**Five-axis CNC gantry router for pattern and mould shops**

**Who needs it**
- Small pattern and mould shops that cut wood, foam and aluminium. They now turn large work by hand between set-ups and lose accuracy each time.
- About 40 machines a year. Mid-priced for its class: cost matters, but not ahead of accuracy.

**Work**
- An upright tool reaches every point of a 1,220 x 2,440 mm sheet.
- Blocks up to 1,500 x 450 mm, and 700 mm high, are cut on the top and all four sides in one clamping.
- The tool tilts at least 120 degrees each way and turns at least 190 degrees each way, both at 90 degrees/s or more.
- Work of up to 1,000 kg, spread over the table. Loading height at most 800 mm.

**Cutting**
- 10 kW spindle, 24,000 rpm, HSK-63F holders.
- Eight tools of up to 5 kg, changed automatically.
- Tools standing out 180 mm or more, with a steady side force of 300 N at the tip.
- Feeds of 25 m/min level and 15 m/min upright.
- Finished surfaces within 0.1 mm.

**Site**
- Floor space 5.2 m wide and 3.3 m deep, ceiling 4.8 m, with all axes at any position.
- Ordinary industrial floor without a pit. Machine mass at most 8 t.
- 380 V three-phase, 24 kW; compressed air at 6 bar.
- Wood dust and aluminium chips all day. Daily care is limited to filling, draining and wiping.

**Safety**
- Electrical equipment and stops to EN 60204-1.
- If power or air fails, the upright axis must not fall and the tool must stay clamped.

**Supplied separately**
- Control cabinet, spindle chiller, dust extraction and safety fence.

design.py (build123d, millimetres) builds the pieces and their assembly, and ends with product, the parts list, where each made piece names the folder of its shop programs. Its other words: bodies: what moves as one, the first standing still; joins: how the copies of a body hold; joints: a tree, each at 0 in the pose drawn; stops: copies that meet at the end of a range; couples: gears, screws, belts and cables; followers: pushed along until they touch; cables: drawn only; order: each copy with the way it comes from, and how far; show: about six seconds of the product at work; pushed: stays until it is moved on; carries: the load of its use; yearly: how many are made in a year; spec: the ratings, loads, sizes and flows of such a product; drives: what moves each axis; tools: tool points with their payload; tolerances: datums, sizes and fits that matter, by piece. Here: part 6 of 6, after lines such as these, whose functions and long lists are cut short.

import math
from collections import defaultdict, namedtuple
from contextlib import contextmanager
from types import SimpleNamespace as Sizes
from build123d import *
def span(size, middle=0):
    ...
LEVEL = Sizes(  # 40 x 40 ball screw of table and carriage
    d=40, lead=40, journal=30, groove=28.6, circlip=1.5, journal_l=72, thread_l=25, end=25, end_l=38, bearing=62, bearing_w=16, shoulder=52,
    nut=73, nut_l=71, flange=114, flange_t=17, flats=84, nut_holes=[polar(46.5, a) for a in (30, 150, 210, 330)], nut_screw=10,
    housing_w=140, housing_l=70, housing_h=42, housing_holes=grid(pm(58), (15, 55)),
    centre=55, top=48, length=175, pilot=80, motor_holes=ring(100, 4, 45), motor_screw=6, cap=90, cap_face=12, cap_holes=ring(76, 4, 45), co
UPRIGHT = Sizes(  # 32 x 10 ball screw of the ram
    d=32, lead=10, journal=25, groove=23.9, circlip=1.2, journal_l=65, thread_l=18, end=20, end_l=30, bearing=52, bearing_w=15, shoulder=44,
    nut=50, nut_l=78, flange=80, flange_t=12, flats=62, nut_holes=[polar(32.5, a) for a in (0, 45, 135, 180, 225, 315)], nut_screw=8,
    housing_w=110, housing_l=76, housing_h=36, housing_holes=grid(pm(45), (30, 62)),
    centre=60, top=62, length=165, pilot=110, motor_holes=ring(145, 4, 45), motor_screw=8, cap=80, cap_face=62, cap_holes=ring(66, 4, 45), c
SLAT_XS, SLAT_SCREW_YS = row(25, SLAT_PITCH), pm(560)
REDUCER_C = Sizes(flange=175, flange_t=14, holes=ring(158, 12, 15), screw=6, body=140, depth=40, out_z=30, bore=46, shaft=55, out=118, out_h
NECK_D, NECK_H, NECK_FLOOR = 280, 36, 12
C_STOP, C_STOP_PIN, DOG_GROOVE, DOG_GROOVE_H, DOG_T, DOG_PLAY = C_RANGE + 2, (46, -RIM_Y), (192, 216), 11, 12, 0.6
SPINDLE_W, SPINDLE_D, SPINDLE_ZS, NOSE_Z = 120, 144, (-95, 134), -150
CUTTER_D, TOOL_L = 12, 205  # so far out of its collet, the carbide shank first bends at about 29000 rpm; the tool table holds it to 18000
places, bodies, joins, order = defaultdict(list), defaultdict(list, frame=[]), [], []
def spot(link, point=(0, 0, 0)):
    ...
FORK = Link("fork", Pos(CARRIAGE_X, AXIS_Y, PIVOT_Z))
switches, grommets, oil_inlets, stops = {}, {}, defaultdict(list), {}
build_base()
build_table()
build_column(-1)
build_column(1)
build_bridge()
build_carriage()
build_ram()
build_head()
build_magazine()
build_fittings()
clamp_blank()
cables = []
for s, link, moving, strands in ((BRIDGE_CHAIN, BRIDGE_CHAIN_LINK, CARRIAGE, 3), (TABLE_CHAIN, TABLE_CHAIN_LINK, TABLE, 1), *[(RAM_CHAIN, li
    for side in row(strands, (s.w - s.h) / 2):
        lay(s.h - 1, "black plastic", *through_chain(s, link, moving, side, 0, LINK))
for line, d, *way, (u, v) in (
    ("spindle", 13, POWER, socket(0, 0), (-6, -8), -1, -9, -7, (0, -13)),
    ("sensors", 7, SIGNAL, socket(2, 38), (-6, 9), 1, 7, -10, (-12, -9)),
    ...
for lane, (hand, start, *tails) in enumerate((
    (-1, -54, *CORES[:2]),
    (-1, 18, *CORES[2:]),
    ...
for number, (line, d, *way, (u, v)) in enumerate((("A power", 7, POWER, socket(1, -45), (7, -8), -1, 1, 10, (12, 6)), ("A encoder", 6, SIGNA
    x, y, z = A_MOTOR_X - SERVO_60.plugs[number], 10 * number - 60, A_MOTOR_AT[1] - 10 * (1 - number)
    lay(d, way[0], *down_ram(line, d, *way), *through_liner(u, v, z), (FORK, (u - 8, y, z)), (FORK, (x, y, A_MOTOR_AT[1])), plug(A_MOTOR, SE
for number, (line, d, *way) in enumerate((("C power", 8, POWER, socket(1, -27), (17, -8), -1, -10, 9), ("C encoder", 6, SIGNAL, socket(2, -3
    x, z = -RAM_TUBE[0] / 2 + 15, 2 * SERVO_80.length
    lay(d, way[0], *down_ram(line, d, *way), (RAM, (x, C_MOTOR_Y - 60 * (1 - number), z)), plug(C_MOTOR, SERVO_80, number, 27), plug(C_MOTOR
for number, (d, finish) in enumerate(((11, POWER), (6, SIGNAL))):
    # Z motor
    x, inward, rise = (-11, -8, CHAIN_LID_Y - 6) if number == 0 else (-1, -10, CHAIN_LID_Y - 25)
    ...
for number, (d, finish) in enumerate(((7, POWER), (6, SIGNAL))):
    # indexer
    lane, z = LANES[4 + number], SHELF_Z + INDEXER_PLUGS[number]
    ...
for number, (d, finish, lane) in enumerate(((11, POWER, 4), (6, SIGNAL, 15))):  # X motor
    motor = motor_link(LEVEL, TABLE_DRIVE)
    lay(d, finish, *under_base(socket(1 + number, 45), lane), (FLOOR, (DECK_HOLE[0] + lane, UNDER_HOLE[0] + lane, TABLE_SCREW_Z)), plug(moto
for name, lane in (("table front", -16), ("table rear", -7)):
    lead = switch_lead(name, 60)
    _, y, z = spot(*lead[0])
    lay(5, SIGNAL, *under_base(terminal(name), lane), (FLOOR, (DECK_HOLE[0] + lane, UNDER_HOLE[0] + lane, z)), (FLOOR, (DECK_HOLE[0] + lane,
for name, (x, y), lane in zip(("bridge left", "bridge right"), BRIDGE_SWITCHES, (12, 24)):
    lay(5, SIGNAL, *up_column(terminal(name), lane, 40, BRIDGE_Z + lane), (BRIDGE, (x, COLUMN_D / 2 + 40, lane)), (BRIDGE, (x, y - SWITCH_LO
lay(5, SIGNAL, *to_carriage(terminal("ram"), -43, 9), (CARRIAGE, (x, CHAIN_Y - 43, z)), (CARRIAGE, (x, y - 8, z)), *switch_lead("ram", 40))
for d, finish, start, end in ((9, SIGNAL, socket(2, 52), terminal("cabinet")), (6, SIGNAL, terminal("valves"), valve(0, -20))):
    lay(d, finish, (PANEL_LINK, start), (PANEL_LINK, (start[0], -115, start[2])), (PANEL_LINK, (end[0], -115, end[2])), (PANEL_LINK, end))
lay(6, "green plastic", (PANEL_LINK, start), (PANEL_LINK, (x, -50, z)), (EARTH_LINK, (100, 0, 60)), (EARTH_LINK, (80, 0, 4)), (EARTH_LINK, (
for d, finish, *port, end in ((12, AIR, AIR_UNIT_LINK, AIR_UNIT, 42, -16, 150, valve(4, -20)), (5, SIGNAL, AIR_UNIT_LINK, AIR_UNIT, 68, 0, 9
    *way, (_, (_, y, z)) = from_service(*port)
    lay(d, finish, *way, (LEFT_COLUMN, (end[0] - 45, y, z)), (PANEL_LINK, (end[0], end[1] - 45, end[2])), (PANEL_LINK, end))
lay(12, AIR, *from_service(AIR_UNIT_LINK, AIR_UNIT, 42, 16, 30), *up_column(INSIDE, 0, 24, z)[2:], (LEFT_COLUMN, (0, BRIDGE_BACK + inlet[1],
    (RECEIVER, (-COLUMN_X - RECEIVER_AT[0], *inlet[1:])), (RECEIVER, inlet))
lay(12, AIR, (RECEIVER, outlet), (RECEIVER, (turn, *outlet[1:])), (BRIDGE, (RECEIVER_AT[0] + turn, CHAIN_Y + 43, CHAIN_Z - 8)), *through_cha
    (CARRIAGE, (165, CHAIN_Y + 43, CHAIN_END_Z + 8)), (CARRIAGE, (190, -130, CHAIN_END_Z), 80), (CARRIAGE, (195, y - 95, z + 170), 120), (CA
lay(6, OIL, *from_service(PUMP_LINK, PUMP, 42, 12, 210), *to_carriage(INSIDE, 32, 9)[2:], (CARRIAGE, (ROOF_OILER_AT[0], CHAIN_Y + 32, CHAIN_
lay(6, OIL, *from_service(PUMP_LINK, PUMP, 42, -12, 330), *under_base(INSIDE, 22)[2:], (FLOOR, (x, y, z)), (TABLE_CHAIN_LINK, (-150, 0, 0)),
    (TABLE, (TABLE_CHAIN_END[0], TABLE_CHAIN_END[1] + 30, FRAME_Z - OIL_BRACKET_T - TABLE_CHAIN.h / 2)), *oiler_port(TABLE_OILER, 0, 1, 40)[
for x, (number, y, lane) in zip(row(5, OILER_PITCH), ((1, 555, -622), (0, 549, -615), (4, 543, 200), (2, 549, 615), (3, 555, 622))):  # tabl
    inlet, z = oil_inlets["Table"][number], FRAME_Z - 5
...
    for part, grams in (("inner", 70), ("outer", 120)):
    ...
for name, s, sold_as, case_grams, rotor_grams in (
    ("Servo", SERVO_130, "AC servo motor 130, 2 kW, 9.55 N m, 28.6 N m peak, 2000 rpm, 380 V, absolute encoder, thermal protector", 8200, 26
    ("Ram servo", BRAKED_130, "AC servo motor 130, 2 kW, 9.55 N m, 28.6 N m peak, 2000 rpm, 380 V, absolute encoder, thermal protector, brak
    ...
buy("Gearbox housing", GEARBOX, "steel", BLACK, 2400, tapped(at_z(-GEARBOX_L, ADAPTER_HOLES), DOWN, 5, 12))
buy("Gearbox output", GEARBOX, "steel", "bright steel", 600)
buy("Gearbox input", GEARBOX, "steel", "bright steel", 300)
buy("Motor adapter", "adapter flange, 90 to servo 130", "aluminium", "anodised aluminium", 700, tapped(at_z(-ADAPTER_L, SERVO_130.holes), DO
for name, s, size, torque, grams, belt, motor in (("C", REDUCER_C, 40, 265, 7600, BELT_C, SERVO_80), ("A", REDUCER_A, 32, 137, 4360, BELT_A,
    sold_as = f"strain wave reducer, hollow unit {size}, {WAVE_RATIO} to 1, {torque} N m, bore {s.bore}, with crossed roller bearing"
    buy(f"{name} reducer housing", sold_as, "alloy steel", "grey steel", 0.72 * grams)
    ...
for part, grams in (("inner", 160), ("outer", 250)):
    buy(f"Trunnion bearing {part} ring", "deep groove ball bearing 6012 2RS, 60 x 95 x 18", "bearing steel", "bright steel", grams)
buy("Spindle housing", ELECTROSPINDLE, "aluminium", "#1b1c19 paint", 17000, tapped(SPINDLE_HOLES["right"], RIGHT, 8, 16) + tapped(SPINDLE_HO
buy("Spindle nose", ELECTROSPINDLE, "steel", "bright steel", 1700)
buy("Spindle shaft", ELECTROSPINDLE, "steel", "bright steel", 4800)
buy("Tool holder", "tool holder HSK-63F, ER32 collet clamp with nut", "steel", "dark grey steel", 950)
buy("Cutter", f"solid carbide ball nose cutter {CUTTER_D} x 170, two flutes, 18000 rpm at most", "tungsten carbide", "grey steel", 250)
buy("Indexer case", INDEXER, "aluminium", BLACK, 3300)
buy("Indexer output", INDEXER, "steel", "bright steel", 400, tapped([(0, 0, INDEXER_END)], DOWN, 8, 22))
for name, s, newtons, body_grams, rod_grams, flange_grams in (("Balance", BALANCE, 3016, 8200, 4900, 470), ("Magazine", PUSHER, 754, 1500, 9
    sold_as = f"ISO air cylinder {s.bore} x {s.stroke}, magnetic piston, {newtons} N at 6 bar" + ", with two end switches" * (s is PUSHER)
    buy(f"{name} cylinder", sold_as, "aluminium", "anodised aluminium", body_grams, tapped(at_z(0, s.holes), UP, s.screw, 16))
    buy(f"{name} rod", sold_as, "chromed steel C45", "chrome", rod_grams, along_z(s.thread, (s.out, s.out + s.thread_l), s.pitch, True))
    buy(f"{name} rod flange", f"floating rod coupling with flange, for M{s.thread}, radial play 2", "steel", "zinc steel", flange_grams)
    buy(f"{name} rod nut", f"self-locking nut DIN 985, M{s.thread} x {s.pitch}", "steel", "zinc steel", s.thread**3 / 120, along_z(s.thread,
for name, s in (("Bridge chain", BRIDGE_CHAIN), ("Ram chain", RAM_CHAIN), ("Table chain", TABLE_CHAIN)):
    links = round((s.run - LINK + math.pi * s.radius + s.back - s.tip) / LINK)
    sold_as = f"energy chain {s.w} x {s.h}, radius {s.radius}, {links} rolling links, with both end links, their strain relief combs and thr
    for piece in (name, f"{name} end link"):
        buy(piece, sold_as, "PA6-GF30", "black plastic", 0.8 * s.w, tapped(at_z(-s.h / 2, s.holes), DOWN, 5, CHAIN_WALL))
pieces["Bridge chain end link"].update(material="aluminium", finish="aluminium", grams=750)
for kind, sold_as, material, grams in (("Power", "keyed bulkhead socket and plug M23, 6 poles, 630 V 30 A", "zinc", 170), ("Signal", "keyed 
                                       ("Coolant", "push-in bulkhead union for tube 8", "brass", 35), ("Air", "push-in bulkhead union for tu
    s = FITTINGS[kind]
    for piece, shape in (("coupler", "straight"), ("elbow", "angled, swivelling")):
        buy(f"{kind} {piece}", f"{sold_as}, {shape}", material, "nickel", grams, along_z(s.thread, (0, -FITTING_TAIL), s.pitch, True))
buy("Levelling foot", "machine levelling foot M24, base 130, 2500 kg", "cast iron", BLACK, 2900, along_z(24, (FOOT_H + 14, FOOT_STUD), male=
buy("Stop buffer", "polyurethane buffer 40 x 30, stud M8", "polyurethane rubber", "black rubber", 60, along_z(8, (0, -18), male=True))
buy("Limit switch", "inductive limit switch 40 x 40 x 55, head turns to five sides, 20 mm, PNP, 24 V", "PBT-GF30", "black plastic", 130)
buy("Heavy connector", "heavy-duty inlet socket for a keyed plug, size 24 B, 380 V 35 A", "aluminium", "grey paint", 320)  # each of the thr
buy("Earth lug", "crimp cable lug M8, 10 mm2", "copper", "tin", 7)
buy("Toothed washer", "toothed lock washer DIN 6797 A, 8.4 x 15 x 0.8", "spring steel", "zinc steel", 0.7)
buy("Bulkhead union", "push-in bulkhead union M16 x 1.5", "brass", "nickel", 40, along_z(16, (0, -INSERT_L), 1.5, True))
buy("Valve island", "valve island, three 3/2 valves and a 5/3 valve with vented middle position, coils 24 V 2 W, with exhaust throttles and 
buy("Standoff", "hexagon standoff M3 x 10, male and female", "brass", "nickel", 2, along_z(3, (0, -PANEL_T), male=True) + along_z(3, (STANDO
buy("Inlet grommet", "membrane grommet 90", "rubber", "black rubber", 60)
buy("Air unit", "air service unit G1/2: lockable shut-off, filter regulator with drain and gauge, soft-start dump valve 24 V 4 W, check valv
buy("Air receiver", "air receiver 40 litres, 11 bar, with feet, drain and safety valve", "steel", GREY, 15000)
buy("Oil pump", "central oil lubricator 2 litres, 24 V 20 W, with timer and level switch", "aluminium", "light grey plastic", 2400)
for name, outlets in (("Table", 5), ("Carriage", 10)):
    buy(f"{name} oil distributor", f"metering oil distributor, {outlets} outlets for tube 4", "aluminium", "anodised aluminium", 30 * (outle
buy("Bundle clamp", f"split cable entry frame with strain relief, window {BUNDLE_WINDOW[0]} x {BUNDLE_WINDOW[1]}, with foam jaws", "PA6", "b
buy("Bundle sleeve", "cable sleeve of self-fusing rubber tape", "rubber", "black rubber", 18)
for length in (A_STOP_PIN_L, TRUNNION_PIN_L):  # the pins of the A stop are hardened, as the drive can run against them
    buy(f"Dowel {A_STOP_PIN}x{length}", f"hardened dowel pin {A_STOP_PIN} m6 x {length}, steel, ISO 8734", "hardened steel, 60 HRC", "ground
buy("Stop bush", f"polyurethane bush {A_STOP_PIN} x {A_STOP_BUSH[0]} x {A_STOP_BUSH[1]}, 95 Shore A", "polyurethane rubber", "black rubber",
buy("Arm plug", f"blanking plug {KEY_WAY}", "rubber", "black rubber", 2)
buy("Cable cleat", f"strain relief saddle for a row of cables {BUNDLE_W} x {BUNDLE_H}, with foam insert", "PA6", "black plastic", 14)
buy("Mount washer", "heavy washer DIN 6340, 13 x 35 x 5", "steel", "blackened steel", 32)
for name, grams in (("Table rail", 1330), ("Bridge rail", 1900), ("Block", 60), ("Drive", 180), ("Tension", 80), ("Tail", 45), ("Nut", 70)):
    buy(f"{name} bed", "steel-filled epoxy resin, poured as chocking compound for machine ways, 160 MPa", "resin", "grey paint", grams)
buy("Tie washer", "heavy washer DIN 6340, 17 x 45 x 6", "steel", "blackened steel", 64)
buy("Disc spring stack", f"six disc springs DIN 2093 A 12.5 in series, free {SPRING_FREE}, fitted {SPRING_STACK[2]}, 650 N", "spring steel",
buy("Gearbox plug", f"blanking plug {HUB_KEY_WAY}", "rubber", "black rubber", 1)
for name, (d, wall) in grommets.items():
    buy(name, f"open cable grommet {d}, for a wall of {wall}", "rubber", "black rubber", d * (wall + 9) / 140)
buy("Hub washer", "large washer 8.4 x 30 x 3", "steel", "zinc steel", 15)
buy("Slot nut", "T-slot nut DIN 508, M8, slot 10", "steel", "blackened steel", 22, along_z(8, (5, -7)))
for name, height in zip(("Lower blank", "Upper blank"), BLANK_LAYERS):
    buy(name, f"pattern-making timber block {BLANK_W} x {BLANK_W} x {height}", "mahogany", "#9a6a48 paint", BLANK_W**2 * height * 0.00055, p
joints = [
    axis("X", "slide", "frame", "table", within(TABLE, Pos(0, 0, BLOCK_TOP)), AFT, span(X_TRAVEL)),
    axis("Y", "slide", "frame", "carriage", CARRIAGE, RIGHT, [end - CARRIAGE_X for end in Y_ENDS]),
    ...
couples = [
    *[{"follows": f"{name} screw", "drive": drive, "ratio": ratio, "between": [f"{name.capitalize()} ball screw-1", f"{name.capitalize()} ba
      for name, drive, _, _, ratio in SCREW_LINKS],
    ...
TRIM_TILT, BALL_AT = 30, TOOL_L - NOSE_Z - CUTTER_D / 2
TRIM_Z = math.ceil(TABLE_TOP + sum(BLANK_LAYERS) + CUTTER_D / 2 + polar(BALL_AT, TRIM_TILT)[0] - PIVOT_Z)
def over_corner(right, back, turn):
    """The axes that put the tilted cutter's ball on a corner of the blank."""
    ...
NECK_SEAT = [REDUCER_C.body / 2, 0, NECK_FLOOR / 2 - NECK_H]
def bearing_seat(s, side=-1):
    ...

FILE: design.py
product = {
    "name": "Five-axis CNC gantry router",
    "yearly": 40,
    "pieces": pieces,
    "bodies": bodies,
    "joins": joins,
    "joints": joints,
    "couples": couples,
    "followers": [{"joint": "C stop", "between": ["Stop dog-1", stops["yoke"]], "pushed": True}],
    "stops": [{"joint": "C stop", "at": at, "between": ["Stop dog-1", stops["neck"]]} for at in span(C_STOP)],
    "drives": [
        {"joint": "X", "by": ["Servo case-1", "Servo rotor-1"], "rated": 3800, "peak": 11400, "speed": 417},
        {"joint": "Y", "by": ["Servo case-2", "Servo rotor-2"], "rated": 3800, "peak": 11400, "speed": 417},
        {"joint": "Z", "by": ["Ram servo case-1", "Ram servo rotor-1"], "rated": 5400, "peak": 16000, "speed": 250, "brake": True},
        {"joint": "C", "by": ["C servo case-1", "C servo rotor-1"], "rated": 260, "peak": 568, "speed": 108, "brake": True},
        {"joint": "A", "by": ["A servo case-1", "A servo rotor-1"], "rated": 137, "peak": 333, "speed": 108, "brake": True},
        {"joint": "spindle", "by": ["Spindle housing-1", "Spindle shaft-1"], "rated": 8, "peak": 10, "speed": 144000},
        {"joint": "magazine", "by": ["Magazine cylinder-1", "Magazine rod-1"], "rated": 440, "peak": 630, "speed": 300},
        {"joint": "carousel", "by": ["Indexer case-1", "Indexer output-1"], "rated": 50, "peak": 100, "speed": 90},
    ],
    "tools": [{"on": "Cutter-1", "at": spot(FORK, (0, 0, NOSE_Z - TOOL_L)), "payload_kg": 5}],
    "tolerances": {
        "Drive bracket": bearing_seat(LEVEL), "Tension housing": bearing_seat(LEVEL), "Ram drive bracket": bearing_seat(UPRIGHT),
        "Tail housing": bearing_seat(LEVEL, 1), "Ram tail housing": bearing_seat(UPRIGHT, 1),
        "Neck": {"general": "ISO 2768-mK", "datums": [[REDUCER_C.flange / 2, 0, NECK_FLOOR - NECK_H], NECK_SEAT], "features": [{"at": NECK_SEAT, "size": "H7"}]},
        "together": [["Yoke", "Drive arm"], ["Yoke", "Idle arm"], ["Column cap", "Bridge foot"], ["Saddle", "Datum spacer"]],
    },
    "cables": cables,
    "order": order,
    "carries": [{"on": [f"Slat facing-{k + 1}" for k in range(len(SLAT_XS))], "newtons": 10000}],
    "show": [
        {"move": {**over_corner(-1, -1, 0), "Z": 80, "A": TRIM_TILT, "spindle": 720}, "seconds": 0.9},
        {"move": {"Z": TRIM_Z, "spindle": 1080}, "seconds": 0.3},
        {"move": {**over_corner(1, -1, 0), "spindle": 2160}, "seconds": 0.9},
        {"move": {**over_corner(1, -1, 90), "spindle": 2700}, "seconds": 0.5},
        {"move": {**over_corner(1, 1, 90), "spindle": 3780}, "seconds": 0.9},
        {"move": {**over_corner(1, 1, 180), "spindle": 4320}, "seconds": 0.5},
        {"move": {**over_corner(-1, 1, 180), "spindle": 5400}, "seconds": 0.9},
        {"move": {"X": -200, "Y": -600, "Z": 400, "A": -90, "C": -40, "magazine": 300, "carousel": 45}, "seconds": 1.1},
        {"move": {"X": 0, "Y": 0, "Z": 0, "A": 0, "C": 0, "magazine": 0, "carousel": 90}, "seconds": 1},
    ],
    "spec": {"grams": 7230000, "volts": 380, "watts": 24000},
}
